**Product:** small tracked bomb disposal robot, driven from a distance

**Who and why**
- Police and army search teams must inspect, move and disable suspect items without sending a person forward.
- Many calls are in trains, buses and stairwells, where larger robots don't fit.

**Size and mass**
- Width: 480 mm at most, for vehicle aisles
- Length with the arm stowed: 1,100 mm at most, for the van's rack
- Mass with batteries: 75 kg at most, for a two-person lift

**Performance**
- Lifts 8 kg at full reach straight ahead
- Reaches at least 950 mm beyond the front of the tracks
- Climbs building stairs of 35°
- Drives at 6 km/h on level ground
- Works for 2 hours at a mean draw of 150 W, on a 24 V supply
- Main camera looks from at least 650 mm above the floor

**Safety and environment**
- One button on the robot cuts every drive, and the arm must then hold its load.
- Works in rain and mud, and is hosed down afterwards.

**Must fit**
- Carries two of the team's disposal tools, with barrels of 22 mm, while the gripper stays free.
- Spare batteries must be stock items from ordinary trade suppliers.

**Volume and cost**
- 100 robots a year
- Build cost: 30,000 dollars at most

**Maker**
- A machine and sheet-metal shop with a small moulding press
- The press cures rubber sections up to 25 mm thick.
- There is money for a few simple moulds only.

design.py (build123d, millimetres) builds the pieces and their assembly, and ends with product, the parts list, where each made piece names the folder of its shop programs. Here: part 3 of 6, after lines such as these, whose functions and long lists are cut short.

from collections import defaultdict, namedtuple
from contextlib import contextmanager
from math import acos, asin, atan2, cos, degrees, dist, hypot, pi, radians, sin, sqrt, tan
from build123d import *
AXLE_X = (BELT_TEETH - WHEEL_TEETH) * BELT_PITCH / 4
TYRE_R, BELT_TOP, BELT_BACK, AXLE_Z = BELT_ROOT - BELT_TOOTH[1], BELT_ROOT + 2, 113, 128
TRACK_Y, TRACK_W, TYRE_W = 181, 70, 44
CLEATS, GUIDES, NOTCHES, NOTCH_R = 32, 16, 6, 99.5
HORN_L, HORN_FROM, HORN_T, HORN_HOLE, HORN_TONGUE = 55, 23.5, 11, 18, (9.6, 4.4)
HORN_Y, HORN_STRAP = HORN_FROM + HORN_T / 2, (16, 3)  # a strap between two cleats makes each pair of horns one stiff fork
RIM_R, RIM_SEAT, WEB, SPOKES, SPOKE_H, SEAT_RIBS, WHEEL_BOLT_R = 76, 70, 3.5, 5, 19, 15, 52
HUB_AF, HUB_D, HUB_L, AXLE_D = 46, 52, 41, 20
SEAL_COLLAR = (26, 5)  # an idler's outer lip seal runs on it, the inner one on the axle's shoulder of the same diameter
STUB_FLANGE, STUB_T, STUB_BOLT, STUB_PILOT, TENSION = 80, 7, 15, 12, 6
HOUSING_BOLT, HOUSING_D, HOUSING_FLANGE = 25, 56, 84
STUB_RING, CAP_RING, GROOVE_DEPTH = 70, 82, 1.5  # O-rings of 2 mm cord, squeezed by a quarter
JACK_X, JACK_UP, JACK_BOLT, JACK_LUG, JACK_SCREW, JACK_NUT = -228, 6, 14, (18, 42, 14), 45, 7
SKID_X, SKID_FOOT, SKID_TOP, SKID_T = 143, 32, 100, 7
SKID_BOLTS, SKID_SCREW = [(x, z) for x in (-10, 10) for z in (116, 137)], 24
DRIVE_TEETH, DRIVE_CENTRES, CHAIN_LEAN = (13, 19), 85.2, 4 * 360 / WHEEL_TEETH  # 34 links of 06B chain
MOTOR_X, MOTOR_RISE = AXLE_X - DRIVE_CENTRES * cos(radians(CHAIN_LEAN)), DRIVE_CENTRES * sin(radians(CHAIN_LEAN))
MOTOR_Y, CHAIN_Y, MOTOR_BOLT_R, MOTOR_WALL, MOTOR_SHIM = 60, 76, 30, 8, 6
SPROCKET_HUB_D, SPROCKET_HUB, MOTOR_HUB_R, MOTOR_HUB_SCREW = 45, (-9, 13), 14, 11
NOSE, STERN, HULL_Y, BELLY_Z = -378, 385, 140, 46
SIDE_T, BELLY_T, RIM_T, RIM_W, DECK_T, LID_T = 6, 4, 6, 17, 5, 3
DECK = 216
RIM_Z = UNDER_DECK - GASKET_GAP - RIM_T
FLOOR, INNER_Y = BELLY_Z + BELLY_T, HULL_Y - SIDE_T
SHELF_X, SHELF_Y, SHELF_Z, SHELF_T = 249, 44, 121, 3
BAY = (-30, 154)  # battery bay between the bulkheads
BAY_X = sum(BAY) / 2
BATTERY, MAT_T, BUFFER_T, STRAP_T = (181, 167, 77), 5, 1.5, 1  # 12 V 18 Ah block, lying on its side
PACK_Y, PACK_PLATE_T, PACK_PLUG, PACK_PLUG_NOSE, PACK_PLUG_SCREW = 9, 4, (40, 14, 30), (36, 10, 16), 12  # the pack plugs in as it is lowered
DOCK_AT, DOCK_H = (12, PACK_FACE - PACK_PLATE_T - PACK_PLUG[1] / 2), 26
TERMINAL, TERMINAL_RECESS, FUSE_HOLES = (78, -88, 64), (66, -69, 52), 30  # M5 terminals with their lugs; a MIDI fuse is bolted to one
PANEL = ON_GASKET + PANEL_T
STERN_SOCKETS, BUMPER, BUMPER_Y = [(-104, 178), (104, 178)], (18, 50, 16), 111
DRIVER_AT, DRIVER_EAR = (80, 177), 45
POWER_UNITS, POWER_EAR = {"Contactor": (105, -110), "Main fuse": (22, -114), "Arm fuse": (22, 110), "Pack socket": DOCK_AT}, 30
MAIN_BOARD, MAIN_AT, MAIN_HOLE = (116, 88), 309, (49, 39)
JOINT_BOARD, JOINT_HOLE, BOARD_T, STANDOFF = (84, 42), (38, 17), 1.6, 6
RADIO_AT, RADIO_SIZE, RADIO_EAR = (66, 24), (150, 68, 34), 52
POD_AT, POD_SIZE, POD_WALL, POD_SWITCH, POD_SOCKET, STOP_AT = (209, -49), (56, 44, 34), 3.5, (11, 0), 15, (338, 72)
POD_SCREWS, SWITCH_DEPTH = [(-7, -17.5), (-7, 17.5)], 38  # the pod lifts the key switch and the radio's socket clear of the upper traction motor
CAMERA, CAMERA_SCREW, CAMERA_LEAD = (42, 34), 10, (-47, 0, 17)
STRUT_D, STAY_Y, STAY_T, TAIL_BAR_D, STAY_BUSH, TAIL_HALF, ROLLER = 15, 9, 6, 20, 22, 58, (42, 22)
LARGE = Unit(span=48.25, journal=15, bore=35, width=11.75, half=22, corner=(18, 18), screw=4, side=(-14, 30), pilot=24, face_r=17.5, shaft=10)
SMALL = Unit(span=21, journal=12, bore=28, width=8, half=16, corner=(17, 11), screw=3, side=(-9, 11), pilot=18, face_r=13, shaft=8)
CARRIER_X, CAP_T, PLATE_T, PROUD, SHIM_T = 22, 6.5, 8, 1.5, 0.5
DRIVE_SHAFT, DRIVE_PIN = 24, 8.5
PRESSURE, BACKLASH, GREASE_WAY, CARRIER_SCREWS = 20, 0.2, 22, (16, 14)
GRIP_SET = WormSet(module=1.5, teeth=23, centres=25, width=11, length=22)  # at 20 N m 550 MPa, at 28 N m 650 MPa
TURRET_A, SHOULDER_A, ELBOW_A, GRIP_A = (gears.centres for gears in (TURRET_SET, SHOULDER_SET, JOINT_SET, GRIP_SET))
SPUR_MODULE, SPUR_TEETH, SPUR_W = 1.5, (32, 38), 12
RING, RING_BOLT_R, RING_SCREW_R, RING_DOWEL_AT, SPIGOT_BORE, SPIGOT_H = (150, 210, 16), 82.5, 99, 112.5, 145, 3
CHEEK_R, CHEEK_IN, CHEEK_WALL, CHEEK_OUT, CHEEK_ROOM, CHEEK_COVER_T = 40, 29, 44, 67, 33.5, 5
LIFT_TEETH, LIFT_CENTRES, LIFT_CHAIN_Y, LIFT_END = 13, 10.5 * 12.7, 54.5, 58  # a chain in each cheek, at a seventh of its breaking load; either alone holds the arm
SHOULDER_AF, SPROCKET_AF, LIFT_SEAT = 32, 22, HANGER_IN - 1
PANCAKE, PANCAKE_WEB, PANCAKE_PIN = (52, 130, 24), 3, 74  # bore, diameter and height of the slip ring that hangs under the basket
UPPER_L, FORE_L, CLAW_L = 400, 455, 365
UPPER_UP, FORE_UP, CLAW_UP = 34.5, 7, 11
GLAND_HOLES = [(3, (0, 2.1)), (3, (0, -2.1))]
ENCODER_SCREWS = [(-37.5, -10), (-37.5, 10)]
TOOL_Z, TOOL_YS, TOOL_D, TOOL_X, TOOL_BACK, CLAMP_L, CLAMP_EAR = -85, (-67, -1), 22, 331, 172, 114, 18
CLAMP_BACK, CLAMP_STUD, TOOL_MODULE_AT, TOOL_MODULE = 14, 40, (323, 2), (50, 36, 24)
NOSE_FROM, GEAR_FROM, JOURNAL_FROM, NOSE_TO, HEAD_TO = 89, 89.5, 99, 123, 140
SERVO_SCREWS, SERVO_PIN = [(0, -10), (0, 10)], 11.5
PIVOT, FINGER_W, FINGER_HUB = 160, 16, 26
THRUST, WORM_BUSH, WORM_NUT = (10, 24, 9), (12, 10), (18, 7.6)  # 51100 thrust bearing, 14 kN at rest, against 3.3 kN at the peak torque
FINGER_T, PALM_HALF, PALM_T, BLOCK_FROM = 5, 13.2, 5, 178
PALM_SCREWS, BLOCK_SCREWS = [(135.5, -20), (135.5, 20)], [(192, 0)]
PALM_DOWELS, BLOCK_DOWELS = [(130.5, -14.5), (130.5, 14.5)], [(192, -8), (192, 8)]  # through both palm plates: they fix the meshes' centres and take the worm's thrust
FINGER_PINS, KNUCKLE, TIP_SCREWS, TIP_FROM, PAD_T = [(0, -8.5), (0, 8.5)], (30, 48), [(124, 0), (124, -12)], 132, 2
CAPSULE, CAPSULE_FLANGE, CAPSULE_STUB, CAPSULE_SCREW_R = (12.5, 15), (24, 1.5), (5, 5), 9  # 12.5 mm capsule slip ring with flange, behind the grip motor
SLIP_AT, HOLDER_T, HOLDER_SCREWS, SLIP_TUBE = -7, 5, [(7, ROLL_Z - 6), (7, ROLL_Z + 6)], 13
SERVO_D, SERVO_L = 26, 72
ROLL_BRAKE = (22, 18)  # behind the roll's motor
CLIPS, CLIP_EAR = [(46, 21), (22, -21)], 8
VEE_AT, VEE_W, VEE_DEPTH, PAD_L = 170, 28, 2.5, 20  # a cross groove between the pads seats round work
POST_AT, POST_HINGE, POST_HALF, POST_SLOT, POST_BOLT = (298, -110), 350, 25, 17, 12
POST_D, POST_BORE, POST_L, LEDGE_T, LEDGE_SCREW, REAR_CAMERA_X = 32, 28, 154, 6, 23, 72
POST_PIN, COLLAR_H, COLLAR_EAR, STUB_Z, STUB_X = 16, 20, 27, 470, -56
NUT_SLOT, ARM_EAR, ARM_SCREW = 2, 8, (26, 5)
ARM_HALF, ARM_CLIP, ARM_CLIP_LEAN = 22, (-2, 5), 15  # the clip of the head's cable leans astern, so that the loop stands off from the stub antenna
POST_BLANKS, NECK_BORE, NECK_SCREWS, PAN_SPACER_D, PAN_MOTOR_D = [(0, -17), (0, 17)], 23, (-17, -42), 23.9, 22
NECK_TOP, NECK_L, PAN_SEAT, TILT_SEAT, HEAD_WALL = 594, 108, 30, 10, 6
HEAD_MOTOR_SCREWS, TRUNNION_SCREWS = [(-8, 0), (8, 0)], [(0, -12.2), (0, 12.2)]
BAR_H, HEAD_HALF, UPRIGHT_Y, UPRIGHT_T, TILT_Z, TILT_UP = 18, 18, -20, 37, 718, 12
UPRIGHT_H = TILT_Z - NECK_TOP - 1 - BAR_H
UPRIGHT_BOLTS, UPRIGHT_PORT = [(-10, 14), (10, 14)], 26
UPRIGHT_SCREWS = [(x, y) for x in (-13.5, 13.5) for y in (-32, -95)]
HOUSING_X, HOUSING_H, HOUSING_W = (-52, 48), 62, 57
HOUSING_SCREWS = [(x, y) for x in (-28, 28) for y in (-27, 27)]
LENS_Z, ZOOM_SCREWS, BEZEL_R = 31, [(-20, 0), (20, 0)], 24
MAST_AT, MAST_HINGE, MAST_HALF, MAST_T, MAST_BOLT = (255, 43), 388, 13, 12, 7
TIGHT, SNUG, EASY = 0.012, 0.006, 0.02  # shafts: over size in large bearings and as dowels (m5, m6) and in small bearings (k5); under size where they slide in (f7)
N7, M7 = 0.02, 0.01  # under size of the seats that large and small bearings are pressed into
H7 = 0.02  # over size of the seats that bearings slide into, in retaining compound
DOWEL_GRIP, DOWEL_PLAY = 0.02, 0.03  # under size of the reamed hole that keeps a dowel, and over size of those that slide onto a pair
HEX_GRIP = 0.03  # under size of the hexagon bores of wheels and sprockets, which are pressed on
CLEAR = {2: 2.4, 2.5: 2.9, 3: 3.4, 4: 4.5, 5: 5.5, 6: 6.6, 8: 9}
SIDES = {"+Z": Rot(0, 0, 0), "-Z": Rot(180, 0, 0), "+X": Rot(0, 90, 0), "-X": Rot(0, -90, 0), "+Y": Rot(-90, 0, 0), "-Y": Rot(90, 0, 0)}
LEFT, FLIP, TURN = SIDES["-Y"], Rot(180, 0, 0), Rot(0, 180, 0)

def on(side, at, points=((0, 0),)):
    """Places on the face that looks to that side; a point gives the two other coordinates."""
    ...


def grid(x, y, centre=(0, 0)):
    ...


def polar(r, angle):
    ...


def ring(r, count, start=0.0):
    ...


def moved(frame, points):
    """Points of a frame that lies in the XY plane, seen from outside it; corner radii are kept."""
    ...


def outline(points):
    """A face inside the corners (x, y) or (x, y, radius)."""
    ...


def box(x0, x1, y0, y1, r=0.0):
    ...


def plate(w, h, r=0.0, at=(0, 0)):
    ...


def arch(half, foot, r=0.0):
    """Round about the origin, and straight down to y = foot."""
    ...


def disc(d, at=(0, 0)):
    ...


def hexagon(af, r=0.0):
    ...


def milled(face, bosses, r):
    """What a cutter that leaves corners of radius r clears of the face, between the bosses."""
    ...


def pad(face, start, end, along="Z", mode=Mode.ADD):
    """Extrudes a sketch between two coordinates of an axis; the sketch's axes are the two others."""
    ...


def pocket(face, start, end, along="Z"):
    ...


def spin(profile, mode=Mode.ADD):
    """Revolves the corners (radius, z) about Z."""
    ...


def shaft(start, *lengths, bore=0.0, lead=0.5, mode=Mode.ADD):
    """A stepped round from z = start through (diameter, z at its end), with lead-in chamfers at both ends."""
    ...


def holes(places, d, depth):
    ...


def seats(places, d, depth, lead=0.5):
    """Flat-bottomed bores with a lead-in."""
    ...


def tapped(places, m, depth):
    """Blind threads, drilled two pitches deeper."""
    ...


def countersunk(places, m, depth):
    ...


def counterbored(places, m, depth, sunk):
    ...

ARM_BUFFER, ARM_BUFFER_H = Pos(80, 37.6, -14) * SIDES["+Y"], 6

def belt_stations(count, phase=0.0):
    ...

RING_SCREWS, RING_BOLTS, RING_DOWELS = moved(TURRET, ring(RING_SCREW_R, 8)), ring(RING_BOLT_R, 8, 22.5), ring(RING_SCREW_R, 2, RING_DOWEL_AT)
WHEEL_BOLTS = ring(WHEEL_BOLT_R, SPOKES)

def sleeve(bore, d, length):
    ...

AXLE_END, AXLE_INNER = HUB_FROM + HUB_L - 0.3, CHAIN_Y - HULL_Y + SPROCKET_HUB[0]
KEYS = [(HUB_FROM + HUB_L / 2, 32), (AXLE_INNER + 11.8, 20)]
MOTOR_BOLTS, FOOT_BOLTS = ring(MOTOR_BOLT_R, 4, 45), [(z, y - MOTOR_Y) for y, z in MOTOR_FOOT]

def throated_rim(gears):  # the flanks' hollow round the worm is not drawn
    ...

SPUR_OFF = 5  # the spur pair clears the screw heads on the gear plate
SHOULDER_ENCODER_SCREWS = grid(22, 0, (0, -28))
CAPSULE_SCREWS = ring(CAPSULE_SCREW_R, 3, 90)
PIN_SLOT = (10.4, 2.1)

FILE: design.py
def make_finger_wheel():
    with BuildPart() as wheel:
        add(throated_rim(GRIP_SET))
        shaft(-FINGER_W / 2, (FINGER_HUB, FINGER_W / 2))
        seats(on("+Z", FINGER_W / 2), 8 - DOWEL_GRIP, FINGER_W, 0.3)
        holes(on("+Z", FINGER_W / 2, FINGER_PINS), 4 - DOWEL_GRIP, FINGER_W)
    return wheel.part


def make_palm_plate():
    half = [(NOSE_TO + 3, 20, 2), (148, 38, 8), (170, 38, 8), (182, 13, 10), (198, 13, 3)]
    with BuildPart() as palm:
        pad(outline(half + [(u, -y, r) for u, y, r in half[::-1]]), 0, PALM_T)
        holes(on("+Z", PALM_T, grid(0, GRIP_A, (PIVOT, 0))), 10, PALM_T)  # for wrapped bushes 8 x 10 x 5
        holes(on("+Z", PALM_T, PALM_SCREWS + BLOCK_SCREWS), CLEAR[4], PALM_T)
        holes(on("+Z", PALM_T, PALM_DOWELS + BLOCK_DOWELS), 4, PALM_T)
    return palm.part


def make_palm_block():
    with BuildPart() as block:
        pad(plate(2 * PALM_HALF, 26, 1), BLOCK_FROM, 198)
        seats(on("-Z", BLOCK_FROM), 22 - M7, 7)  # 608 bearing
        holes(on("-Z", BLOCK_FROM), 15, 8)
        holes(on("+X", PALM_HALF, [(y, u) for u, y in BLOCK_SCREWS]), 4, 2 * PALM_HALF)
        holes(on("+X", PALM_HALF, [(y, u) for u, y in BLOCK_DOWELS]), 4 - DOWEL_GRIP, 2 * PALM_HALF)
    return block.part


def make_finger_plate():
    with BuildPart() as finger:
        pad(outline([(-13, -13, 12), (13, -13, 12), (17, 14, 20), (40, 40, 14), (82, 24, 60), (116, -2, 10), (116, -19, 3), (TIP_FROM, -19, 2), (TIP_FROM, 7, 2), (86, 38, 80), (26, 60, 10), (-13, 16, 20)]), 0, FINGER_T)
        holes(on("+Z", FINGER_T), 8, FINGER_T)
        holes(on("+Z", FINGER_T, FINGER_PINS), 4, FINGER_T)
        holes(on("+Z", FINGER_T, [KNUCKLE, *TIP_SCREWS, (12, 28), (58, 40.5), (80, 31.5), (100, 19.5)]), CLEAR[4], FINGER_T)
    return finger.part


JAW, TIP_TO = PAD_T + 0.05 - GRIP_A, CLAW_L - PIVOT


def make_fingertip():
    vee = [(VEE_AT - VEE_W / 2, JAW), (VEE_AT, JAW + VEE_DEPTH, 10), (VEE_AT + VEE_W / 2, JAW)]
    with BuildPart() as tip:
        pad(outline([(117, JAW, 2), *vee, (TIP_TO, JAW, 1), (TIP_TO, JAW + 13, 3), (156, JAW + 17, 40), (TIP_FROM + 4, 7, 3), (117, 7, 2)]), -FINGER_W / 2, FINGER_W / 2)
        holes(on("+Z", FINGER_W / 2, TIP_SCREWS), 4, FINGER_W)
        holes(on("+Z", FINGER_W / 2, [(141, -6), (151, -13)]), CLEAR[3], FINGER_W)
    return tip.part

def make_finger_pad():
    with BuildPart() as grip:
        pad(plate(PAD_L, FINGER_W, 1), 0, PAD_T)
    return grip.part


# ======================================================================== camera post and antenna stand
POST_FOOT = DECK - POST_HINGE


def make_post_bracket():
    """Its origin is the hinge; above the web the cheeks spring in on the knuckle."""
    with BuildPart() as bracket:
        pad(outline([(-POST_HALF, POST_FOOT), (POST_HALF, POST_FOOT), (POST_HALF, POST_HALF), (-POST_HALF, POST_HALF, POST_HALF)]), -POST_HALF, POST_HALF, "Y")
        pocket(box(-POST_SLOT, POST_SLOT, POST_FOOT + 14, 60, 6.5), -POST_HALF, POST_HALF - 5, "X")
        pocket(box(-POST_SLOT, POST_SLOT, -45, 60, 6.5), -POST_HALF, POST_HALF, "X")
        pocket(plate(19, 13.2, 3.2), -POST_HALF, NUT_SLOT - POST_HALF, "Y")  # keeps the knob's nut from turning
        holes(on("-Y", -POST_HALF), 8.2, 2 * POST_HALF)
        holes(on("-Y", -POST_HALF, POST_BLANKS), 3, POST_HALF - POST_SLOT)
        holes(on("-Z", POST_FOOT, grid(POST_BOLT, 0)), 5, 14)
    return bracket.part


POST_FROM = POST_HALF + LEDGE_T


def make_post_knuckle():
    with BuildPart() as knuckle:
        pad(outline([(-18, -18, 18), (18, -18, 14), (30, 10, 8), (30, POST_HALF), (-18, POST_HALF)]), -POST_SLOT, POST_SLOT, "Y")
        shaft(POST_HALF - 1, (POST_BORE - 0.2, POST_FROM + 28))
        holes(on("-Y", -POST_SLOT), 8.2, 2 * POST_SLOT)
        holes(on("-Y", -POST_SLOT, [(0, POST_FROM + POST_PIN)]), 5, 2 * POST_SLOT)
        tapped(on("+Z", POST_HALF, [(LEDGE_SCREW, 0)]), 5, 11)
    return knuckle.part


def make_camera_ledge():  # also the stop of the post's hinge
    with BuildPart() as ledge:
        pad(outline([(-22, -POST_HALF, 8), (30, -POST_HALF, 8), (92, -14, 5), (92, 14, 5), (30, POST_HALF, 8), (-22, POST_HALF, 8)]), 0, LEDGE_T)
        holes(on("+Z", LEDGE_T), POST_BORE + 0.2, LEDGE_T)
        holes(on("+Z", LEDGE_T, [(LEDGE_SCREW, 0)]), CLEAR[5], LEDGE_T)
        holes(on("+Z", LEDGE_T, grid(CAMERA_SCREW, 0, (REAR_CAMERA_X, 0))), CLEAR[4], LEDGE_T)
    return ledge.part


POST_PORT, POST_SLIT = 60, box(-1.6, 1.6, POST_L - 34, POST_L + 4, 1.6)


def make_post_tube():
    with BuildPart() as tube:
        shaft(0, (POST_D, POST_L), bore=POST_BORE, lead=0)
        pocket(POST_SLIT, 0, POST_D, "X")
        holes(on("-Y", -POST_D / 2, [(0, POST_PIN)]), CLEAR[5], POST_D)
        holes(on("+Y", POST_D / 2, [(0, POST_PORT)]), 9, 6)  # the pan motor's lead
    return tube.part


def make_post_collar():
    with BuildPart() as collar:
        pad(outline([(-20, -20, 20), (10, -20, 20), (19, -10, 7), (36, -10, 3), (36, 10, 3), (19, 10, 7), (10, 20, 20), (-20, 20, 20)]), 0, COLLAR_H)
        seats(on("+Z", COLLAR_H), POST_D, COLLAR_H)
        pocket(box(0, 40, -1, 1), 0, COLLAR_H)
        holes(on("-Y", -10, [(COLLAR_EAR + 2, COLLAR_H / 2)]), CLEAR[6], 10)
        holes(on("+Y", 10, [(COLLAR_EAR + 2, COLLAR_H / 2)]), 6, 10)
    return collar.part


def make_antenna_arm():
    with BuildPart() as arm:
        pad(outline([(STUB_X - 16, -15, 15), (12, -ARM_HALF, 18), (20, -ARM_EAR, 4.5), (32, -ARM_EAR, 2), (32, ARM_EAR, 2), (20, ARM_EAR, 4.5), (12, ARM_HALF, 18),
                     (-10, ARM_HALF, 18), (STUB_X - 16, 15, 15)]), 0, 10)
        seats(on("+Z", 10), POST_D + 0.1, 10)
        holes(on("+Z", 10, [(STUB_X, 0)]), 16, 10)
        pocket(box(0, 40, -1, 1), 0, 10)
        holes(on("-Y", -ARM_EAR, [ARM_SCREW]), CLEAR[4], ARM_EAR)
        holes(on("+Y", ARM_EAR, [ARM_SCREW]), 4, ARM_EAR)
        holes(on("+Y", ARM_HALF, [ARM_CLIP]), 3, ARM_HALF)  # for the clip of the head's cable, on a flat
    return arm.part


def head_bearing_seat(place, depth):
    """Two 6802 bearings, and behind them the wall that a head motor is screwed to."""
    seats([place], 24 + H7, depth, 0.4)
    holes([place], 21, depth + HEAD_WALL / 2)
    holes([place], 11, depth + HEAD_WALL)
    holes([place * Pos(*at) for at in HEAD_MOTOR_SCREWS], CLEAR[2], depth + HEAD_WALL)


def make_pan_neck():
    with BuildPart() as neck:
        shaft(-NECK_L, (POST_BORE - 0.2, 0), lead=0.4)
        holes(on("-Z", -NECK_L), NECK_BORE, NECK_L - PAN_SEAT - HEAD_WALL)
        head_bearing_seat(Pos(0, 0, 0), PAN_SEAT)
        holes(on("-X", -POST_BORE / 2, [(0, z) for z in NECK_SCREWS]), 3, 4)
    return neck.part


def make_pan_spacer():  # between the outer rings
    return sleeve(21, PAN_SPACER_D, PAN_SEAT - 10)


def head_trunnion(length):  # z = 0 on the bearings' face
    with BuildPart() as trunnion:
        shaft(-length, (15 + SNUG, 0), (17.5, 1), (32, 4), bore=6, lead=0.3)
        pocket(plate(*PIN_SLOT), -length, 4)
        countersunk(on("-Z", 1, TRUNNION_SCREWS), 2.5, 3)
    return trunnion.part


def make_pan_trunnion():
    return head_trunnion(PAN_SEAT)


def make_tilt_trunnion():
    return head_trunnion(TILT_SEAT)


BAR_BOLTS = [(x, UPRIGHT_Y - z) for x, z in UPRIGHT_BOLTS]
BAR_SOCKET = 48
BAR_ROW = [(y, BAR_H / 2) for y in (-52, -24, 4, 32)]
BAR_BLANKS = on("-X", -HEAD_HALF, BAR_ROW) + on("+X", HEAD_HALF, BAR_ROW) + on("-Y", UPRIGHT_Y - UPRIGHT_T - 3, [(0, BAR_H / 2)])  # threads for lamps


def make_head_bar():
    with BuildPart() as bar:
        pad(box(-HEAD_HALF, HEAD_HALF, UPRIGHT_Y - UPRIGHT_T - 3, 66, 2), 0, BAR_H)
        seats(on("-Z", 0), 32.1, 3, 0.3)
        tapped(on("-Z", 3, TRUNNION_SCREWS), 2.5, 6)
        counterbored(on("-Z", 0, BAR_BOLTS), 4, BAR_H, 6)
        holes(on("-Z", 0, [(0, UPRIGHT_Y - UPRIGHT_PORT)]), 7, BAR_H)
        holes(on("-Z", 0, [(0, BAR_SOCKET)]), 16, BAR_H)
        tapped(BAR_BLANKS, 3, 6)
    return bar.part


def make_head_upright():
    half = [(9, -80, 4.5), (9, -24), (14, -24, 4.5), (14, 14, 14)]
    with BuildPart() as upright:
        pad(arch(HEAD_HALF, -UPRIGHT_H), 0, UPRIGHT_T)
        pocket(outline(half + [(-p[0], *p[1:]) for p in half[::-1]]), TILT_SEAT + HEAD_WALL, UPRIGHT_T)
        head_bearing_seat(SIDES["-Z"], TILT_SEAT)
        tapped(on("+Z", UPRIGHT_T, UPRIGHT_SCREWS), 3, 7)
        tapped(on("-Y", -UPRIGHT_H, UPRIGHT_BOLTS), 4, 10)
        holes(on("-Y", -UPRIGHT_H, [(0, UPRIGHT_PORT)]), 7, UPRIGHT_H - 79)
    return upright.part


def make_upright_cover():
    with BuildPart() as cover:
        pad(arch(HEAD_HALF, -UPRIGHT_H, 1), 0, 3)
        holes(on("+Z", 3, UPRIGHT_SCREWS), CLEAR[3], 3)
    return cover.part


BEZEL_SCREWS = ring(BEZEL_R, 4, 45)


def make_camera_housing():
    (front, back), half = HOUSING_X, HOUSING_H / 2
    with BuildPart() as housing:
        pad(box(front, back, -half, half, 3), 0, HOUSING_W)
        pocket(milled(box(front + 6, back - 2.5, 2.5 - half, half - 2.5, 6.5), [disc(8, at) for at in HOUSING_SCREWS], 6.5), 5, HOUSING_W)
        holes(on("-Z", 0, TRUNNION_SCREWS), 2.5, 5)
        tapped(on("+Z", HOUSING_W, HOUSING_SCREWS), 3, 7)
        holes(on("-X", front, [(0, LENS_Z)]), 34, 6)
        holes(on("-X", front, moved(Pos(0, LENS_Z), BEZEL_SCREWS)), 3, 6)
    return housing.part


CAMERA_PORT = (38, 0)


def make_camera_cover():
    with BuildPart() as cover:
        pad(box(*HOUSING_X, -HOUSING_H / 2, HOUSING_H / 2, 3), 0, 3)
        holes(on("+Z", 3, HOUSING_SCREWS + ZOOM_SCREWS), CLEAR[3], 3)
        holes(on("+Z", 3, [CAMERA_PORT]), 9, 3)
    return cover.part


def make_lens_bezel():
    with BuildPart() as bezel:
        shaft(0, (58, 18), bore=34, lead=1)
        seats(on("+Z", 18), 38, 6)
        counterbored(on("+Z", 18, BEZEL_SCREWS), 3, 18, 3.5)
    return bezel.part


def make_antenna_stand():
    with BuildPart() as stand:
        pad(outline([(-MAST_HALF, PANEL - MAST_HINGE), (MAST_HALF, PANEL - MAST_HINGE), (MAST_HALF, MAST_HALF), (-MAST_HALF, MAST_HALF, MAST_HALF)]), -MAST_T / 2, MAST_T / 2)
        holes(on("+Z", MAST_T / 2), 6.2, MAST_T)
        holes(on("+Z", MAST_T / 2, [(0, -72)]), CLEAR[6], MAST_T)
        tapped(on("-Y", PANEL - MAST_HINGE, grid(MAST_BOLT, 0)), 5, 12)
    return stand.part


MAST_SEAT = MAST_HALF + 14


def make_antenna_knuckle():  # its step over the stand is the stop of its hinge
    with BuildPart() as knuckle:
        pad(outline([(-12, -12, 12), (12, -12, 12), (12, MAST_SEAT), (-12, MAST_SEAT)]), -MAST_T / 2 - 14, -MAST_T / 2)
        pad(box(-12, 12, MAST_HALF, MAST_SEAT), -MAST_T / 2, MAST_T / 2)
        holes(on("+Z", -MAST_T / 2), 6, 14)
        tapped(on("+Y", MAST_SEAT, [(0, -12)]), 8, 11)
    return knuckle.part


# ======================================================================== circuit boards
def bare_board(size, hole):
    with BuildPart() as board:
        pad(plate(*size), 0, BOARD_T)
        holes(on("+Z", BOARD_T, grid(*hole)), 3.2, BOARD_T)
    return board.part


def make_main_board():
    return bare_board(MAIN_BOARD, MAIN_HOLE)


def make_joint_board():
    return bare_board(JOINT_BOARD, JOINT_HOLE)


# ======================================================================== bought parts, drawn to their catalogue sizes
HEAD_D = {2: 3.8, 2.5: 4.5, 3: 5.5, 4: 7, 5: 8.5, 6: 10, 8: 13}
KEY_AF = {2: 1.5, 2.5: 2, 3: 2.5, 4: 3, 5: 4, 6: 5, 8: 6}
BEARINGS = {"6004": (20, 42, 12), "6006": (30, 55, 13), "6204": (20, 47, 14), "6802": (15, 24, 5), "6808": (40, 52, 7), "6905": (25, 42, 9),
            "608": (8, 22, 7), "7001": (12, 28, 8), "30202": (15, 35, 11.75)}


def shank(m, length):
    spin([(0, 0), (m / 2, 0), (m / 2, 0.12 * m - length), (0.38 * m, -length), (0, -length)])


def make_cap_screw(m, length):
    with BuildPart() as screw:
        shank(m, length)
        spin([(0, 0), (HEAD_D[m] / 2, 0), (HEAD_D[m] / 2, 0.9 * m), (HEAD_D[m] / 2 - 0.1 * m, m), (0, m)])
        pocket(hexagon(KEY_AF[m]), 0.45 * m, m)
    return screw.part


def make_button_screw(m, length):
    r = 5.25 if m == 6 else 0.95 * m
    with BuildPart() as screw:
        shank(m, length)
        spin([(0, 0), (r, 0), (r, 0.1 * m), (0.8 * r, 0.34 * m), (0.42 * r, 0.55 * m), (0, 0.55 * m)])
        pocket(hexagon(0.6 * m), 0.22 * m, m)
    return screw.part


def make_flat_screw(m, length):
    with BuildPart() as screw:
        shank(m, length)
        spin([(0, 0), (1.12 * m, 0), (m / 2, -0.62 * m), (0, -0.62 * m)])
        pocket(hexagon(0.62 * m), -0.44 * m, 0)
    return screw.part


def make_hex_bolt(m, length):
    with BuildPart() as bolt:
        shank(m, length)
        pad(Rot(0, 0, 30) * hexagon(HEAD_D[m]), 0, 0.665 * m)
    return bolt.part


def make_set_screw(m, length):
    with BuildPart() as screw:
        shank(m, length)
        pocket(hexagon(m / 2), -m / 2, 0)
    return screw.part


def make_tapping_screw(d, length):
    with BuildPart() as screw:
        spin([(0, -length), (0.1 * d, -length), (d / 2, 0.8 * d - length), (d / 2, 0), (0.95 * d, 0), (0.95 * d, 0.48 * d), (0.64 * d, 0.83 * d), (0, 0.83 * d)])
        pocket(hexagon(0.6 * d), 0.38 * d, d)
    return screw.part


HORN_SCREW = (4.8, 19)


def make_horn_screw():
    with BuildPart() as screw:
        add(make_tapping_screw(*HORN_SCREW))
        pad(disc(11.5), 0, 1)
    return screw.part


def make_nut(m):
    with BuildPart() as nut:
        pad(Rot(0, 0, 30) * hexagon(HEAD_D[m]) - disc(m), 0, {5: 4.7, 6: 5.2, 8: 6.8}[m])
    return nut.part


def make_lock_nut(m):
    with BuildPart() as nut:
        add(make_nut(m))
        pad(disc(0.88 * HEAD_D[m]) - disc(m), 0, {5: 6.2, 6: 7, 8: 9.2}[m])
    return nut.part


def turned(*lengths, start=0.0, bore=0.0, lead=0.0):
    with BuildPart() as part:
        shaft(start, *lengths, bore=bore, lead=lead)
    return part.part


def make_dowel(d, length):
    return turned((d + TIGHT, length), lead=0.1 * d)


def make_washer(bore, d, t):
    return turned((d, t), bore=bore)


def make_sealing_washer(bore, d, t):
    return make_washer(bore, d, t)


def make_shim(bore, d, t):  # picked at assembly, to take the play out of a pair of bearings
    return make_washer(bore + 0.1, d - 0.1, t)


def make_lip_seal(bore, d, width):  # drawn as pressed in, without the oversize of its jacket and the preload of its lip
    with BuildPart() as seal:
        spin([(bore / 2, 0.5), (bore / 2 + 1.5, 0.5), (bore / 2 + 2, width - 1.5), (d / 2 - 1.5, width - 1.5), (d / 2 - 1.5, 0), (d / 2, 0), (d / 2, width), (bore / 2 + 0.8, width), (bore / 2, 1.5)])
    return seal.part


def make_o_ring(bore, cord):
    with BuildPart() as seal:
        Torus((bore + cord) / 2, cord / 2)
    return seal.part


def make_key(width, length):
    with BuildPart() as key:
        pad(plate(width, length, width / 2), 0, width, "X")
    return key.part


def race(code, z):  # balls and rollers count with the rings
    """The radius at which the two rings meet; it slopes in angular and tapered bearings."""
    bore, d, width = BEARINGS[code]
    return bore / 2 + 0.16 * (d - bore) + 0.25 * (width / 2 - z) * (code[0] != "6")


def make_inner_ring(code):
    bore, _, width = BEARINGS[code]
    with BuildPart() as inner:
        spin([(bore / 2, 0), (race(code, 0), 0), (race(code, width), width), (bore / 2, width)])
    return inner.part


def make_outer_ring(code):
    _, d, width = BEARINGS[code]
    with BuildPart() as outer:
        shaft(0, (d, width), lead=0.3)
        spin([(0, 0), (race(code, 0) + 0.05, 0), (race(code, width) + 0.05, width), (0, width)], Mode.SUBTRACT)
    return outer.part


def sprocket_radius(pitch, teeth):
    return pitch / 2 / sin(pi / teeth)


CHAIN_06B, CHAIN_428H = (9.525, 6.35, 5.3, 8.2, 13.5), (12.7, 8.5, 7.2, 11.8, 18.8)  # pitch, roller, tooth width, plate height, width


def sprocket(size, teeth, hub_d, start, end, bore):
    pitch, roller, width = size[:3]
    r = sprocket_radius(pitch, teeth)
    gap = outline([(r - (roller / 2 + 0.03) / sin(radians(28)), 0, roller / 2 + 0.03), *[(r + 4, s * (4 + (roller / 2 + 0.03) / sin(radians(28))) * tan(radians(28))) for s in (-1, 1)]])
    with BuildPart() as wheel:
        with BuildSketch():
            Circle(r + 0.3 * roller)
            with PolarLocations(0, teeth):
                add(gap, mode=Mode.SUBTRACT)
        extrude(amount=width / 2, both=True)
        pad(disc(hub_d), start, end)
        pocket(bore, min(start, -width), max(end, width))
    return wheel.part


def make_motor_sprocket():
    with BuildPart() as wheel:
        add(sprocket(CHAIN_06B, DRIVE_TEETH[0], 2 * MOTOR_HUB_R, -4, 16, disc(14 + EASY) + box(0, 9.3, -2.5, 2.5)))
        holes(on("+X", MOTOR_HUB_R, [(0, MOTOR_HUB_SCREW)]), 4, 6)
    return wheel.part


def make_axle_sprocket():
    return sprocket(CHAIN_06B, DRIVE_TEETH[1], SPROCKET_HUB_D, *SPROCKET_HUB, disc(AXLE_D) + box(0, 12.8, -3, 3))


def make_lift_sprocket():
    return sprocket(CHAIN_428H, LIFT_TEETH, 37, CHEEK_WALL - LIFT_CHAIN_Y, LIFT_END + 0.3 - LIFT_CHAIN_Y, Rot(0, 0, 30) * hexagon(SPROCKET_AF - HEX_GRIP))


def chain(size, teeth, centres, turns):  # its link plates are drawn as two bands
    """Round a sprocket at the origin and one on +X, whose first gaps stand at the angles turns."""
    pitch, roller, inner, height, width = size
    radii = [sprocket_radius(pitch, z) for z in teeth]
    lean = degrees(asin((radii[1] - radii[0]) / centres))

    def loop(out):
        (a, b), (c, d) = ([Vector(x, 0) + Vector(polar(r + out, s * (90 + lean))) for s in (1, -1)] for x, r in zip((0, centres), radii))
        return Face(Wire([Edge.make_three_point_arc(a, (-radii[0] - out, 0), b), Edge.make_line(b, d), Edge.make_three_point_arc(d, (centres + radii[1] + out, 0), c), Edge.make_line(c, a)]))

    wraps = [[Vector(x, 0) + Vector(p) for p in ring(r, z, turn) if s * (p[0] + r * sin(radians(lean))) > -0.3 * pitch] for x, r, z, turn, s in zip((0, centres), radii, teeth, turns, (-1, 1))]
    rollers = wraps[0] + wraps[1]
    for s in (1, -1):
        a, b = (max(wrap, key=lambda p: s * p.Y) for wrap in wraps)
        count = round((b - a).length / pitch)
        rollers += [a + (b - a) * (k / count) for k in range(1, count)]
    with BuildPart() as links:
        for s in (1, -1):
            pad(loop(height / 2) - loop(-height / 2), s * (inner / 2 + 0.3), s * width / 2)
        add([Solid.make_cylinder(roller / 2, inner + 2, Plane((p.X, p.Y, -inner / 2 - 1))) for p in rollers])
    return links.part


def make_drive_chain():
    return chain(CHAIN_06B, DRIVE_TEETH, DRIVE_CENTRES, (180, 0))


LIFT_TURN = (180 + UPPER_UP, UPPER_UP)


def make_lift_chain():
    return chain(CHAIN_428H, (LIFT_TEETH, LIFT_TEETH), LIFT_CENTRES, LIFT_TURN)


def gearmotor(lengths, pilot, screws, m, bore):
    """The case, from its face at z = 0 back through (diameter, length): gear head, motor, brake, encoder."""
    with BuildPart() as case:
        z = 0
        for d, length in lengths:
            shaft(z - length, (d, z))
            z -= length
        pad(disc(pilot), 0, 2)
        holes(on("+Z", 2), bore + 0.1, 10)
        holes(on("+Z", 0, screws), m, 2.2 * m)
    return case.part


def pinned_shaft(d, length, pin_at, pin):
    with BuildPart() as output:
        shaft(-8, (d - EASY, length), lead=0.4)
        pad(disc(pin[0], (0, pin_at)), -pin[1] / 2, pin[1] / 2, "X")
    return output.part


LARGE_FACE, SMALL_FACE = ring(LARGE.face_r, 4), ring(SMALL.face_r, 4, 45)


def make_traction_motor():
    return gearmotor([(72, 62), (70, 78), (62, 22), (40, 6)], 45, MOTOR_BOLTS, 5, 17)


def make_traction_output():
    with BuildPart() as output:
        shaft(-8, (17, CHAIN_Y - MOTOR_Y - 4), (14, 32))
        pad(box(0, 9, -2.5, 2.5), 14, 30)
    return output.part


def make_turret_motor():
    return gearmotor([(42, 45), (40, 48), (22, 20)], LARGE.pilot, LARGE_FACE, 4, LARGE.shaft)


def make_shoulder_motor():
    return gearmotor([(42, 62), (40, 71), (34, 25)], LARGE.pilot, LARGE_FACE, 4, LARGE.shaft)


def make_turret_output():
    return pinned_shaft(LARGE.shaft, DRIVE_SHAFT, DRIVE_PIN, (3, 14))


def make_shoulder_output():
    return pinned_shaft(LARGE.shaft, DRIVE_SHAFT, PLATE_T + SPUR_OFF + SPUR_W / 2, (3, 14))


def make_joint_motor():
    return gearmotor([(32, 48), (31.6, 56), (28, 18)], SMALL.pilot, SMALL_FACE, 3, SMALL.shaft)


def make_joint_output():
    return pinned_shaft(SMALL.shaft, DRIVE_SHAFT, DRIVE_PIN, (3, 11))


def make_claw_motor():
    return gearmotor([(SERVO_D, 38), (SERVO_D, SERVO_L - 38)], 11, SERVO_SCREWS, 3, 6)


def make_claw_output():
    return pinned_shaft(6, 15, SERVO_PIN, (2, 9.5))


def make_roll_motor():
    return gearmotor([(SERVO_D, 38), (SERVO_D, SERVO_L - 38), ROLL_BRAKE], 11, SERVO_SCREWS, 3, 6)


def make_roll_output():
    return make_claw_output()


def make_pan_motor():
    return gearmotor([(PAN_MOTOR_D, 36), (21.6, 32)], 11, HEAD_MOTOR_SCREWS, 2, 6)


def make_pan_output():
    return make_claw_output()


def make_tilt_motor():
    with BuildPart() as case:
        pad(arch(13, -20, 4), -20, 0)
        pad(disc(16, (0, -10)), -56, -20, "Y")
        pad(disc(11), 0, 2)
        holes(on("+Z", 2), 6.1, 10)
        holes(on("+Z", 0, HEAD_MOTOR_SCREWS), 2, 4.4)
    return case.part


def make_tilt_output():
    return make_claw_output()


def make_slewing_outer():
    with BuildPart() as outer:
        shaft(0, RING[1:], bore=182.1)
        holes(on("+Z", RING[2], ring(RING_SCREW_R, 8)), 5, RING[2])
        holes(on("+Z", RING[2], RING_DOWELS), 5 - DOWEL_GRIP, RING[2])
    return outer.part


def make_slewing_inner():
    with BuildPart() as inner:
        shaft(0, (178, 1), (182, RING[2] - 1), (178, RING[2]), bore=RING[0], lead=0.3)
        holes(on("+Z", RING[2], RING_BOLTS), CLEAR[6], RING[2])
    return inner.part


def eared(body, height, ear, m, t, width=12):
    """A unit on a foot with two screw ears along X."""
    with BuildPart() as unit:
        pad(body, 0, height)
        pad(plate(2 * ear + 10, width, 3), 0, t)
        holes(on("+Z", t, grid(ear, 0)), CLEAR[m], t)
    return unit.part


def make_turret_slip_stator():
    """z = 0 at the rotor's face. It rides on the rotor's own bearing, and its pin stands in the stay."""
    bore, d, height = PANCAKE
    with BuildPart() as stator:
        shaft(-height, (d, -8), bore=bore + 6.1)
        pad(box(d / 2 - 5, PANCAKE_PIN + 5, -5, 5, 2), -18, -14)
        with Locations((PANCAKE_PIN, 0)):
            add(turned((4.5, -14), start=-height - 3))
    return stator.part


def make_turret_slip_rotor():
    bore, d, height = PANCAKE
    with BuildPart() as rotor:
        shaft(-height, (bore + 6, -7.8), (d - 10, 0))
        holes(on("-Z", -height), bore, height - PANCAKE_WEB)
        holes(on("+Z", 0, grid(*CARRIER_SCREWS[::-1])), CLEAR[4], PANCAKE_WEB)
    return rotor.part


def make_claw_slip_stator():
    (d, length), (flange, t) = CAPSULE, CAPSULE_FLANGE
    with BuildPart() as stator:
        shaft(t - length, (d, 0), (flange, t), lead=0.3)
        holes(on("+Z", t), CAPSULE_STUB[0] + 0.1, 8.2)
        holes(on("+Z", t, CAPSULE_SCREWS), CLEAR[2], t)
    return stator.part


def make_claw_slip_rotor():
    return turned((CAPSULE_STUB[0], CAPSULE_FLANGE[1] + CAPSULE_STUB[1]), start=CAPSULE_FLANGE[1] - 8, lead=0.3)


def make_slip_tube():
    return turned((CAPSULE_STUB[0] + 2, SLIP_TUBE), bore=CAPSULE_STUB[0] - 0.4)


def make_housing_washer():  # of a thrust bearing; balls and cage count with it
    return turned((THRUST[1], THRUST[2] - 2.75), bore=THRUST[0] + 1, lead=0.3)


def make_shaft_washer():
    return turned((THRUST[1] - 0.2, THRUST[2]), start=THRUST[2] - 2.7, bore=THRUST[0], lead=0.3)


def make_encoder_ring():
    return turned((49, 1.5), bore=34)


def make_encoder_head():
    with BuildPart() as head:
        pad(box(-41, -19, -14, 14, 2), -2, 0)
        holes(on("+Z", 0, ENCODER_SCREWS), CLEAR[3], 2)
    return head.part


def make_shoulder_encoder():
    with BuildPart() as case:
        pad(disc(56), 0, 7)
        pad(box(-27, 27, -33, 0, 4), 0, 2)
        holes(on("+Z", 7), 30.1, 7)
        holes(on("+Z", 2, SHOULDER_ENCODER_SCREWS), CLEAR[3], 2)
    return case.part


def make_shoulder_encoder_hub():
    return turned((30, 7), bore=25)


def make_battery():
    x, y, z = TERMINAL_RECESS
    with BuildPart() as battery:
        pad(plate(*BATTERY[:2], 3), 0, BATTERY[2])
        for s in (-1, 1):
            pocket(box(s * x, s * 95, -90, y), z, BATTERY[2])
            pad(disc(12, (s * TERMINAL[0], TERMINAL[2])), TERMINAL[1], y, "Y")
        holes(on("-Y", TERMINAL[1], grid(TERMINAL[0], 0, (0, TERMINAL[2]))), 5, 14)
    return battery.part


def make_pack_fuse():
    """One hole is at the origin; the series link's lug is bolted to the other."""
    with BuildPart() as fuse:
        pad(box(-FUSE_HOLES - 5.5, 5.5, -6, 6, 2) - disc(CLEAR[5]), 0, 1)
        pad(plate(16, 12, 1, (-FUSE_HOLES / 2, 0)), -2.5, 4)
        pad(disc(9, (-FUSE_HOLES, 0)), -3.5, 6)
    return fuse.part


def make_battery_strap():
    """Its hand loop lies flat on top, between the lid's pads."""
    width, top = BATTERY[1] + PACK_PLATE_T, BATTERY[2]
    with BuildPart() as strap:
        pad(plate(width + 2 * STRAP_T, 2 * (top + STRAP_T), STRAP_T) - plate(width, 2 * top), -12.5, 12.5, "X")
        pad(box(-75, 75, top, top + 7, 3.4) - box(STRAP_T - 75, 75 - STRAP_T, top + STRAP_T, top + 7 - STRAP_T, 2.4), -12.5, 12.5, "X")
    return strap.part


def make_pack_plug():
    (length, width, height), nose = PACK_PLUG, PACK_PLUG_NOSE
    with BuildPart() as body:
        pad(plate(length, width, 2), -height / 2, height / 2)
        pad(plate(*nose[:2], 3), -height / 2 - nose[2], -height / 2)
        chamfer(body.edges().group_by(Axis.Z)[0], 2)
        holes(on("+Y", width / 2, grid(PACK_PLUG_SCREW, 0)), 3, 9)
    return body.part


def make_pack_socket():
    length, width, depth = PACK_PLUG_NOSE
    with BuildPart() as body:
        add(eared(box(-23, 23, -15, 8, 2), DOCK_H, POWER_EAR, 4, 4))
        pocket(plate(length + 1, width + 1, 3), DOCK_H - depth - 1, DOCK_H)
    return body.part


def make_vent():
    return turned((12, 0), (16, 6), start=-6, lead=0.5)


def make_traction_driver():
    with BuildPart() as driver:
        add(eared(plate(78, 48, 2), 16, DRIVER_EAR, 4, 4, 48))
        for y in range(-21, 22, 7):
            pad(plate(70, 2, 0, (0, y)), 16, 23)
    return driver.part


def studded(unit, height, spacing):
    with BuildPart() as part:
        add(unit)
        for at in grid(spacing, 0):
            pad(disc(8, at), height, height + 6)
    return part.part


def make_contactor():
    return studded(eared(disc(40), 30, POWER_EAR, 4, 4), 30, 11)


def make_main_fuse():
    return studded(eared(plate(46, 22, 3), 16, POWER_EAR, 4, 4), 16, 15)


def make_arm_fuse():
    return make_main_fuse()


def make_radio():
    return eared(plate(92, 44, 3), 22, RADIO_EAR, 3, 3)


def make_standoff():
    with BuildPart() as standoff:
        shank(3, 4)
        pad(hexagon(5.5), 0, STANDOFF)
        holes(on("+Z", STANDOFF), 3, 5.2)
    return standoff.part


def make_finger_spacer():
    return turned((8, FINGER_W), bore=4)


def make_bush():
    return turned((10.04, PALM_T), bore=8.05)


def make_worm_bush():
    return turned((WORM_BUSH[0] + 0.04, WORM_BUSH[1]), bore=THRUST[0] + 0.03)


def slotted_nut(bore, d, height, slot):
    with BuildPart() as nut:
        shaft(0, (d, height), bore=bore, lead=0)
        with PolarLocations(d / 2, 4):
            Box(4, slot, 3 * height, mode=Mode.SUBTRACT)
    return nut.part


def make_shaft_nut():
    return slotted_nut(20, 32, 6, 4)


def make_worm_nut():
    return slotted_nut(THRUST[0], *WORM_NUT, 3)


def make_socket():
    return turned((13, -8), (16, 0), (21, 4), (17, 9), (20, 20), (14, 30), (9, 38), start=-14)


def make_capped_socket():
    return turned((13, -8), (16, 0), (27, 4), (24, 14), start=-14, lead=1)


def make_radio_socket():
    return turned((13, -8), (16, 0), (21, 3), (16, 9), start=-14)


def make_radio_plug():
    with BuildPart() as body:
        shaft(3.5, (21, 14), (19, 36), (12, 50), lead=1)
        holes(on("-Z", 3.5), 16, 5.5)
    return body.part


def make_key_switch():  # with its solder lugs, and its weather cap shut
    return turned((12, 7 - SWITCH_DEPTH), (19, -10), (22, 0), (28, 3), (26, 8), start=-SWITCH_DEPTH, lead=1.5)


def make_stop_button():
    return turned((19, -10), (22, 0), (30, 8), (20, 18), (32, 28), start=-32, lead=2.5)


def make_grommet(hole, bore, wall):
    return turned((hole + 1.2, -wall), (hole, 0), (hole + 3.5, 1.5), start=-wall - 1.5, bore=bore)


def make_wrist_gland():  # over size, so that its hole squeezes it onto the cables
    with BuildPart() as gland:
        add(make_grommet(13, 0, 2.5))
        for d, at in GLAND_HOLES:
            holes(on("+Z", 1.5, [at]), d, 6)
    return gland.part


def make_arm_buffer():
    return turned((16, ARM_BUFFER_H), bore=CLEAR[3], lead=0.5)


def make_cable_clip():
    """Its screw is at the origin, and the cable runs along X."""
    with BuildPart() as clip:
        pad(box(-4, CLIP_EAR, 0, 1) + disc(7, (CLIP_EAR, 3.5)) - disc(5, (CLIP_EAR, 3.5)), -4, 4, "X")
        holes(on("+Z", 1), CLEAR[3], 1)
    return clip.part


def make_tow_eye():  # ends 8 mm behind the tips of the cleats
    with BuildPart() as eye:
        shank(8, 13)
        shaft(0, (17, 4))
        with Locations((0, 0, 14.2)):
            Torus(11, 3, rotation=(90, 0, 0))
    return eye.part


def make_stern_bumper():
    length, width, height = BUMPER
    with BuildPart() as bumper:
        pad(Pos(0, height - length / 2) * arch(length / 2, length / 2 - height), -width / 2, width / 2, "Y")
    return bumper.part


def star_knob(d, m, length):
    with BuildPart() as knob:
        shank(m, length)
        shaft(0, (0.4 * d, 12), (d, 22), lead=1)
        holes(on("+Z", 22, ring(0.56 * d, 5)), 0.42 * d, 10)
    return knob.part


def make_small_knob():
    return star_knob(34, 6, 22)


def make_large_knob():
    return star_knob(40, 8, 60)


def make_fixed_camera():
    """Looks along +X; its screws come from -Z, its lead leaves the plug at -X."""
    length, side = CAMERA
    with BuildPart() as camera:
        pad(plate(side, side, 3, (0, side / 2)), -length / 2, length / 2, "X")
        pad(disc(13, (0, side / 2)), CAMERA_LEAD[0], 0, "X")
        pad(disc(18, (0, side / 2)), -34, -25, "X")
        seats(on("+X", length / 2, [(0, side / 2)]), 24, 4, 2)
        holes(on("-Z", 0, grid(CAMERA_SCREW, 0)), 4, 8)
    return camera.part


def make_nose_camera():  # screwed through the nose, with only its bezel outside
    with BuildPart() as camera:
        shaft(-18, (19, -8), (22, 0), (30, 5))
        seats(on("+Z", 5), 20, 2, 1.5)
    return camera.part


def make_zoom_camera():
    with BuildPart() as camera:
        pad(box(-36, 28, -21, 21, 2), 10, HOUSING_W)
        pad(disc(32, (0, LENS_Z)), -44, -36, "X")
        holes(on("+Z", HOUSING_W, ZOOM_SCREWS), 3, 7)
    return camera.part


def make_window():
    return turned((37.6, 3))


def make_main_antenna():
    return turned((8, 0), (20, 14), (15, 44), (26, 52), (23, 192), start=-9, lead=1)


def make_stub_antenna():
    with BuildPart() as antenna:
        spin([(0, -34), (5, -34), (7, -22), (7, -12), (8, -12), (8, 0), (15.5, 0), (15.5, 12), (14, 58, 6), (0, 58)])
    return antenna.part


def make_tool_module():
    return eared(plate(*TOOL_MODULE[:2], 3), TOOL_MODULE[2], POWER_EAR, 4, 3)


def make_disposal_tool():  # a bought accessory, drawn as its outer shape only
    return turned((29, -150), (TOOL_D, 74), (21.8, 90), (17, 118), (21, 126), (17, 156), (20, 168), start=-TOOL_BACK, lead=1)


# ======================================================================== where each copy stands, in the order of assembly
PLACES, BODIES, JOINS, ORDER = defaultdict(list), defaultdict(list), [], []
_open = [ORDER]

UP, DOWN = (0, 0, 1), (0, 0, -1)
INSIDE = [("+Z", 32), (UP, 200)]  # the way to a screw in the hull's wall


def point(frame, *at):
    return [round(v, 3) for v in (frame * Pos(*(at or (0, 0, 0)))).position]


def way(frame, side):
    """The direction of one of a frame's sides, such as "+Z"; a vector passes as it is."""
    return [round(v, 5) for v in ((frame * SIDES[side] * Pos(0, 0, 1)).position - frame.position if isinstance(side, str) else side)]


def copy(piece, body, place):
    PLACES[piece].append(place)
    BODIES[body].append(name := f"{piece}-{len(PLACES[piece])}")
    return name


def step(names, frame, come, travel):
    """come: the side that they come from, a list of (side, length) from their place outward, or a word for a band."""
    if isinstance(come, list):
        how = {"path": [[v * length for v in way(frame, side)] for side, length in come]}
    else:
        how = {"in_place": come} if come in ("wound", "opened") else {"from": way(frame, come), "travel": travel}
    _open[-1].append({"put": names, **how})


def put(piece, body, place, come="+Z", travel=300, **joins):
    name = copy(piece, body, place)
    step([name], place, come, travel)
    JOINS.extend([name, other, kind] for kind, others in joins.items() for other in ([others] if isinstance(others, str) else others))
    return name


def fasten(piece, body, frame, places, come="+Z", travel=0, **joins):
    """Screws, nuts or pins that go in side by side."""
    names = [copy(piece, body, frame * place) for place in places]
    length = piece.rpartition("x")[2]
    step(names, frame * places[0], come, travel or (float(length) + 2 if length[0].isdigit() else 14))
    JOINS.extend([name, other, kind] for kind, other in joins.items() for name in names)
    return names


def pair(pieces, bodies, place, come="+Z", travel=300, turn=0.0):
    """The fixed and the moving part of a bought unit."""
    names = [copy(pieces[0], bodies[0], place), copy(pieces[1], bodies[1], place * Rot(0, 0, turn))]
    step(names, place, come, travel)
    return names


def bearing(code, bodies, place, come="+Z", seat=None, journal=None, travel=120):
    rings = pair((f"Outer ring {code}", f"Inner ring {code}"), bodies, place, come, travel)
    JOINS.extend([name, other, "press"] for name, other in zip(rings, (seat, journal)) if other)
    return rings


@contextmanager
def group(name, frame=Pos(0, 0, 0), come="+Z", travel=400):
    _open.append(steps := [])
    yield
    _open.pop()
    _open[-1].append({"group": name, "steps": steps})
    step(["@" + name], frame, come, travel)


ORIGIN, ACROSS = Pos(0, 0, 0), Plane.YZ.location
HANDS = {"left": (-1, LEFT), "right": (1, SIDES["+Y"])}
AXLES = {"front": -AXLE_X, "middle": 0, "rear": AXLE_X}
SPOKE_TURN = {"front": 10, "middle": -14, "rear": 42}
JOINTS, COUPLES, DRIVES = [], [], []


def hinge(name, parent, frame, limits=None, **more):
    JOINTS.append({"name": name, "type": "hinge", "on": parent, "moves": name, "at": point(frame), "axis": way(frame, "+Z"), **({"range": limits} if limits else {}), **more})


def couple(follows, drive, between, **how):
    COUPLES.append({"follows": follows, "drive": drive, "between": between, **how})


def drive(joint, by, rated, peak, speed, brake=True):
    DRIVES.append({"joint": joint, "by": by, "rated": rated, "peak": peak, "speed": speed, "brake": brake})


def axle_frame(hand, x):
    """On the hull's side, Z outward; the right one is the left one turned over."""
    return Pos(x, HANDS[hand][0] * HULL_Y, AXLE_Z) * HANDS[hand][1]


def weld_hull():  # TIG fillets
    belly = put("Belly", "hull", ORIGIN)
    sides = [put("Hull side", "hull", Pos(0, y, 0) * LEFT, come, weld=belly) for y, come in ((-INNER_Y, "+Z"), (HULL_Y, "-Z"))]
    for piece, x in (("Front bulkhead", BAY[0] - BELLY_T), ("Motor bulkhead", BAY[1])):
        put(piece, "hull", Pos(x, 0, 0) * ACROSS, UP, weld=[belly, *sides])
    for turn in (180, 0):
        put("Battery guide", "hull", Pos(BAY_X, PACK_Y - PACK_PLATE_T / 2, 0) * Rot(0, 0, turn) * ACROSS * Pos(0, 0, -BELLY_T / 2), UP, weld=belly)
    put("Shelf", "hull", ORIGIN, weld=belly)
    put("Stay lug", "hull", Pos(0, STAY_Y, 0) * LEFT, "+X", weld=belly)
    put("Hull rim", "hull", Pos(0, 0, RIM_Z), weld=[belly, *sides])


def board_on_standoffs(piece, body, frame, hole):
    fasten("Standoff", body, frame, on("+Z", 0, grid(*hole)), travel=150)
    put(piece, body, frame * Pos(0, 0, STANDOFF))
    fasten("Cap screw M3x6", body, frame, on("+Z", STANDOFF + BOARD_T, grid(*hole)), travel=150)


def end_bolt(body, frame, come="+Z"):
    put("Washer 8.4x24x2", body, frame, come, 20)
    fasten("Hex bolt M8x16", body, frame, on("+Z", 2))


def sealed_screws(piece, frame, z, points):
    fasten("Sealing washer 6.2x11x1", "hull", frame, on("+Z", z, points), travel=40)
    fasten(piece, "hull", frame, on("+Z", z + 1, points))


def lay_gasket(piece, frame, screws, come="+Z"):
    put(piece, "hull", frame, come)
    fasten("Washer 5.3x10x1", "hull", frame, on("+Z", 0, screws), come, 300)


def fit_track_drive(hand):
    axle, wheel, rotor = axle_frame(hand, AXLE_X), f"{hand} rear wheel", f"{hand} motor"
    keyed = axle * Rot(0, 0, CHAIN_LEAN)
    with group(f"{hand} axle housing", axle, [("-Z", 18), (UP, 200)]):
        housing = put("Axle housing", "hull", axle)
        rings = [bearing("6204", ("hull", wheel), axle * Pos(0, 0, -47), seat=housing)]
        put("Axle spacer", wheel, axle * Pos(0, 0, -33))
        rings.append(bearing("6204", ("hull", wheel), axle * Pos(0, 0, -16), seat=housing))
    spindle = put("Drive axle", wheel, keyed, press=[inner for _, inner in rings])
    with group(f"{hand} seal cap", axle):
        cap = put("Seal cap", "hull", axle)
        put("Lip seal 25x37x7", "hull", axle * Pos(0, 0, 2), press=cap)
        put(f"O ring {CAP_RING}x2", "hull", axle * Pos(0, 0, GROOVE_DEPTH / 2), "-Z")
    sealed_screws("Cap screw M6x25", axle, 9, grid(HOUSING_BOLT, HOUSING_BOLT))
    for z in (2, 0):
        put("Shim 20x28x2", wheel, keyed * Pos(0, 0, CHAIN_Y - HULL_Y + SPROCKET_HUB[1] + z), [("-Z", 28), (UP, 200)])
    for z, length in KEYS:
        put(f"Key 6x{length}", wheel, keyed * Pos(6.5, 0, z), [("+X", 4), ("-Z", 3), ("+X", 8), (UP, 150)], press=spindle)  # a P9 fit, drawn at its nominal size
    large = put("Axle sprocket", wheel, keyed * Pos(0, 0, CHAIN_Y - HULL_Y), [("-Z", 22.5), (UP, 200)])
    end_bolt(wheel, axle * Pos(0, 0, AXLE_INNER) * FLIP)
    face = axle_frame(hand, MOTOR_X) * Pos(0, -MOTOR_RISE, MOTOR_Y - HULL_Y)
    put("Motor shim", "hull", face * Pos(BAY[1] + MOTOR_WALL - MOTOR_X, 0) * ACROSS, UP)
    with group(f"{hand} traction unit", face, UP):
        put("Motor bracket", "hull", face)
        motor = pair(("Traction motor", "Traction output"), ("hull", rotor), face, "-Z", turn=180 + CHAIN_LEAN)
        fasten("Cap screw M5x12", "hull", face, on("+Z", 3, MOTOR_BOLTS))
        line = face * Pos(0, 0, CHAIN_Y - MOTOR_Y) * Rot(0, 0, CHAIN_LEAN)
        small = put("Motor sprocket", rotor, line * Rot(0, 0, 180))
        fasten("Set screw M4x5", rotor, line, on("-X", -MOTOR_HUB_R, [(0, MOTOR_HUB_SCREW)]))  # bears on the key
    fasten("Flat screw M6x25", "hull", face, on("-X", BAY[1] - MOTOR_X, FOOT_BOLTS))
    hinge(rotor, "hull", face)
    couple(rotor, wheel, [small, large], belt=put("Drive chain", "hull", line, "opened"))
    drive(wheel, motor, 26, 70, 1170)  # 500 W at 3,300 rpm, 4,000 rpm unloaded; 14:1 head, 19:13 chain


def fit_wheel(hand, which):
    axle, body = axle_frame(hand, AXLES[which]), f"{hand} {which} wheel"
    driven = which == "rear"
    middle = axle * Pos(0, 0, TRACK_Y - HULL_Y)
    spoked = middle * Rot(0, 0, CHAIN_LEAN if driven else SPOKE_TURN[which])
    with group(body + " set", axle):
        sleeve_ = put("Drive hub" if driven else "Idler hub", body, spoked)
        if not driven:
            bearing("6004", (body, "hull"), middle * Pos(0, 0, -HUB_L / 2), "-Z", seat=sleeve_)
            put("Axle spacer", "hull", middle * Pos(0, 0, 12 - HUB_L / 2))
            bearing("6004", (body, "hull"), middle * Pos(0, 0, HUB_L / 2 - 12), seat=sleeve_)
        inner = put("Wheel half", body, spoked * FLIP)
        tyre = put("Drive tyre" if driven else "Idler tyre", body, spoked)
        outer = put("Wheel half", body, spoked)
        fasten("Button screw M6x16", body, spoked, on("+Z", WEB, WHEEL_BOLTS))
        fasten("Lock nut M6", body, spoked, on("-Z", -WEB, WHEEL_BOLTS))
        if not driven:
            for half, side in ((inner, middle * FLIP), (outer, middle)):
                put("Lip seal 26x34x4", body, side * Pos(0, 0, HUB_L / 2), press=half)
    end = middle * Pos(0, 0, HUB_L / 2)
    if driven:
        end_bolt(body, end)
    else:
        put("Seal collar", "hull", end, travel=20)
        fasten("Hex bolt M8x16", "hull", end, on("+Z", SEAL_COLLAR[1]))
    hinge(body, "hull", middle)
    return tyre


def fit_stub_axles(hand):
    for which in ("front", "middle"):
        axle = axle_frame(hand, AXLES[which])
        with group(f"{hand} {which} axle", axle):
            put("Stub axle", "hull", axle)
            put(f"O ring {STUB_RING}x2", "hull", axle * Pos(0, 0, GROOVE_DEPTH / 2), "-Z")
        put("Nut plate", "hull", axle * Pos(0, 0, -SIDE_T) * FLIP, INSIDE)
        sealed_screws("Hex bolt M6x20", axle, STUB_T, grid(STUB_BOLT, STUB_BOLT))  # a spanner reaches them behind the wheel
    with group(f"{hand} jack", lug := axle_frame(hand, JACK_X)):  # the hexagon key turns between wheel and skid, with the belt on
        put("Jack lug", "hull", lug)
        put("Lock nut M6", "hull", lug * on("+X", 0.1 - JACK_NUT / 2, [(0, JACK_UP)])[0] * Rot(0, 0, 90), "-Y", 20)
        fasten("Jack screw", "hull", lug, on("+X", STUB_FLANGE / 2 - AXLE_X - JACK_X + JACK_SCREW, [(0, JACK_UP)]), travel=JACK_SCREW)
    fasten("Cap screw M6x16", "hull", lug, on("-Z", -SIDE_T, grid(0, JACK_BOLT)), INSIDE)


TYRES = []


def fit_track(hand):
    side = Rot(0, 0, 180 * (hand == "right")) * Pos(0, -HULL_Y, 0) * LEFT
    for x in (-SKID_X, SKID_X):
        frame = side * Pos(x, 0, 0)
        put("Skid bracket", "hull", frame)
        fasten("Cap screw M4x12", "hull", frame, on("+Z", SKID_T, SKID_BOLTS))
        put("Skid", "hull", frame * Pos(0, 0, TRACK_Y - HULL_Y))
        fasten("Tapping screw 4.8x25", "hull", frame, on("+Y", SKID_TOP + SKID_T, grid(SKID_SCREW, 0, (0, TRACK_Y - HULL_Y))))
    tyres = {which: fit_wheel(hand, which) for which in AXLES}
    loop = side * Pos(0, AXLE_Z, TRACK_Y - HULL_Y)
    belt = put("Track belt", "hull", loop, "wound")
    put("Track", "hull", loop, "wound", overmould=belt)
    TYRES.append([f"{hand} rear wheel", tyres["rear"]])
    for which in ("front", "middle"):
        couple(f"{hand} {which} wheel", f"{hand} rear wheel", [tyres[which], tyres["rear"]], belt=belt)
    for at in belt_stations(GUIDES):  # the belt is run on, so that each pair is screwed on from above
        put("Guide horn", "hull", loop * at * Pos(0, BELT_BACK, -HORN_FROM) * FLIP, "+Y", 8)
        put("Guide horn", "hull", loop * at * Pos(0, BELT_BACK, HORN_FROM) * Rot(0, 0, 180), travel=60)
        put("Horn strap", "hull", strap := loop * at * on("+Y", BELT_BACK)[0], travel=20)
        fasten("Horn screw", "hull", strap, on("+Z", HORN_STRAP[1], grid(0, HORN_Y)), travel=22)


def driver_frame(hand):
    return Pos(DRIVER_AT[0], HANDS[hand][0] * INNER_Y, DRIVER_AT[1]) * HANDS[hand][1] * FLIP


def fixed_camera(body, frame, wall, screw="Cap screw M4x12"):
    put("Fixed camera", body, frame)
    fasten(screw, body, frame, on("-Z", -wall, grid(CAMERA_SCREW, 0)))


MAIN, POD = Pos(MAIN_AT, 0, SHELF_Z), Pos(*POD_AT, PANEL)
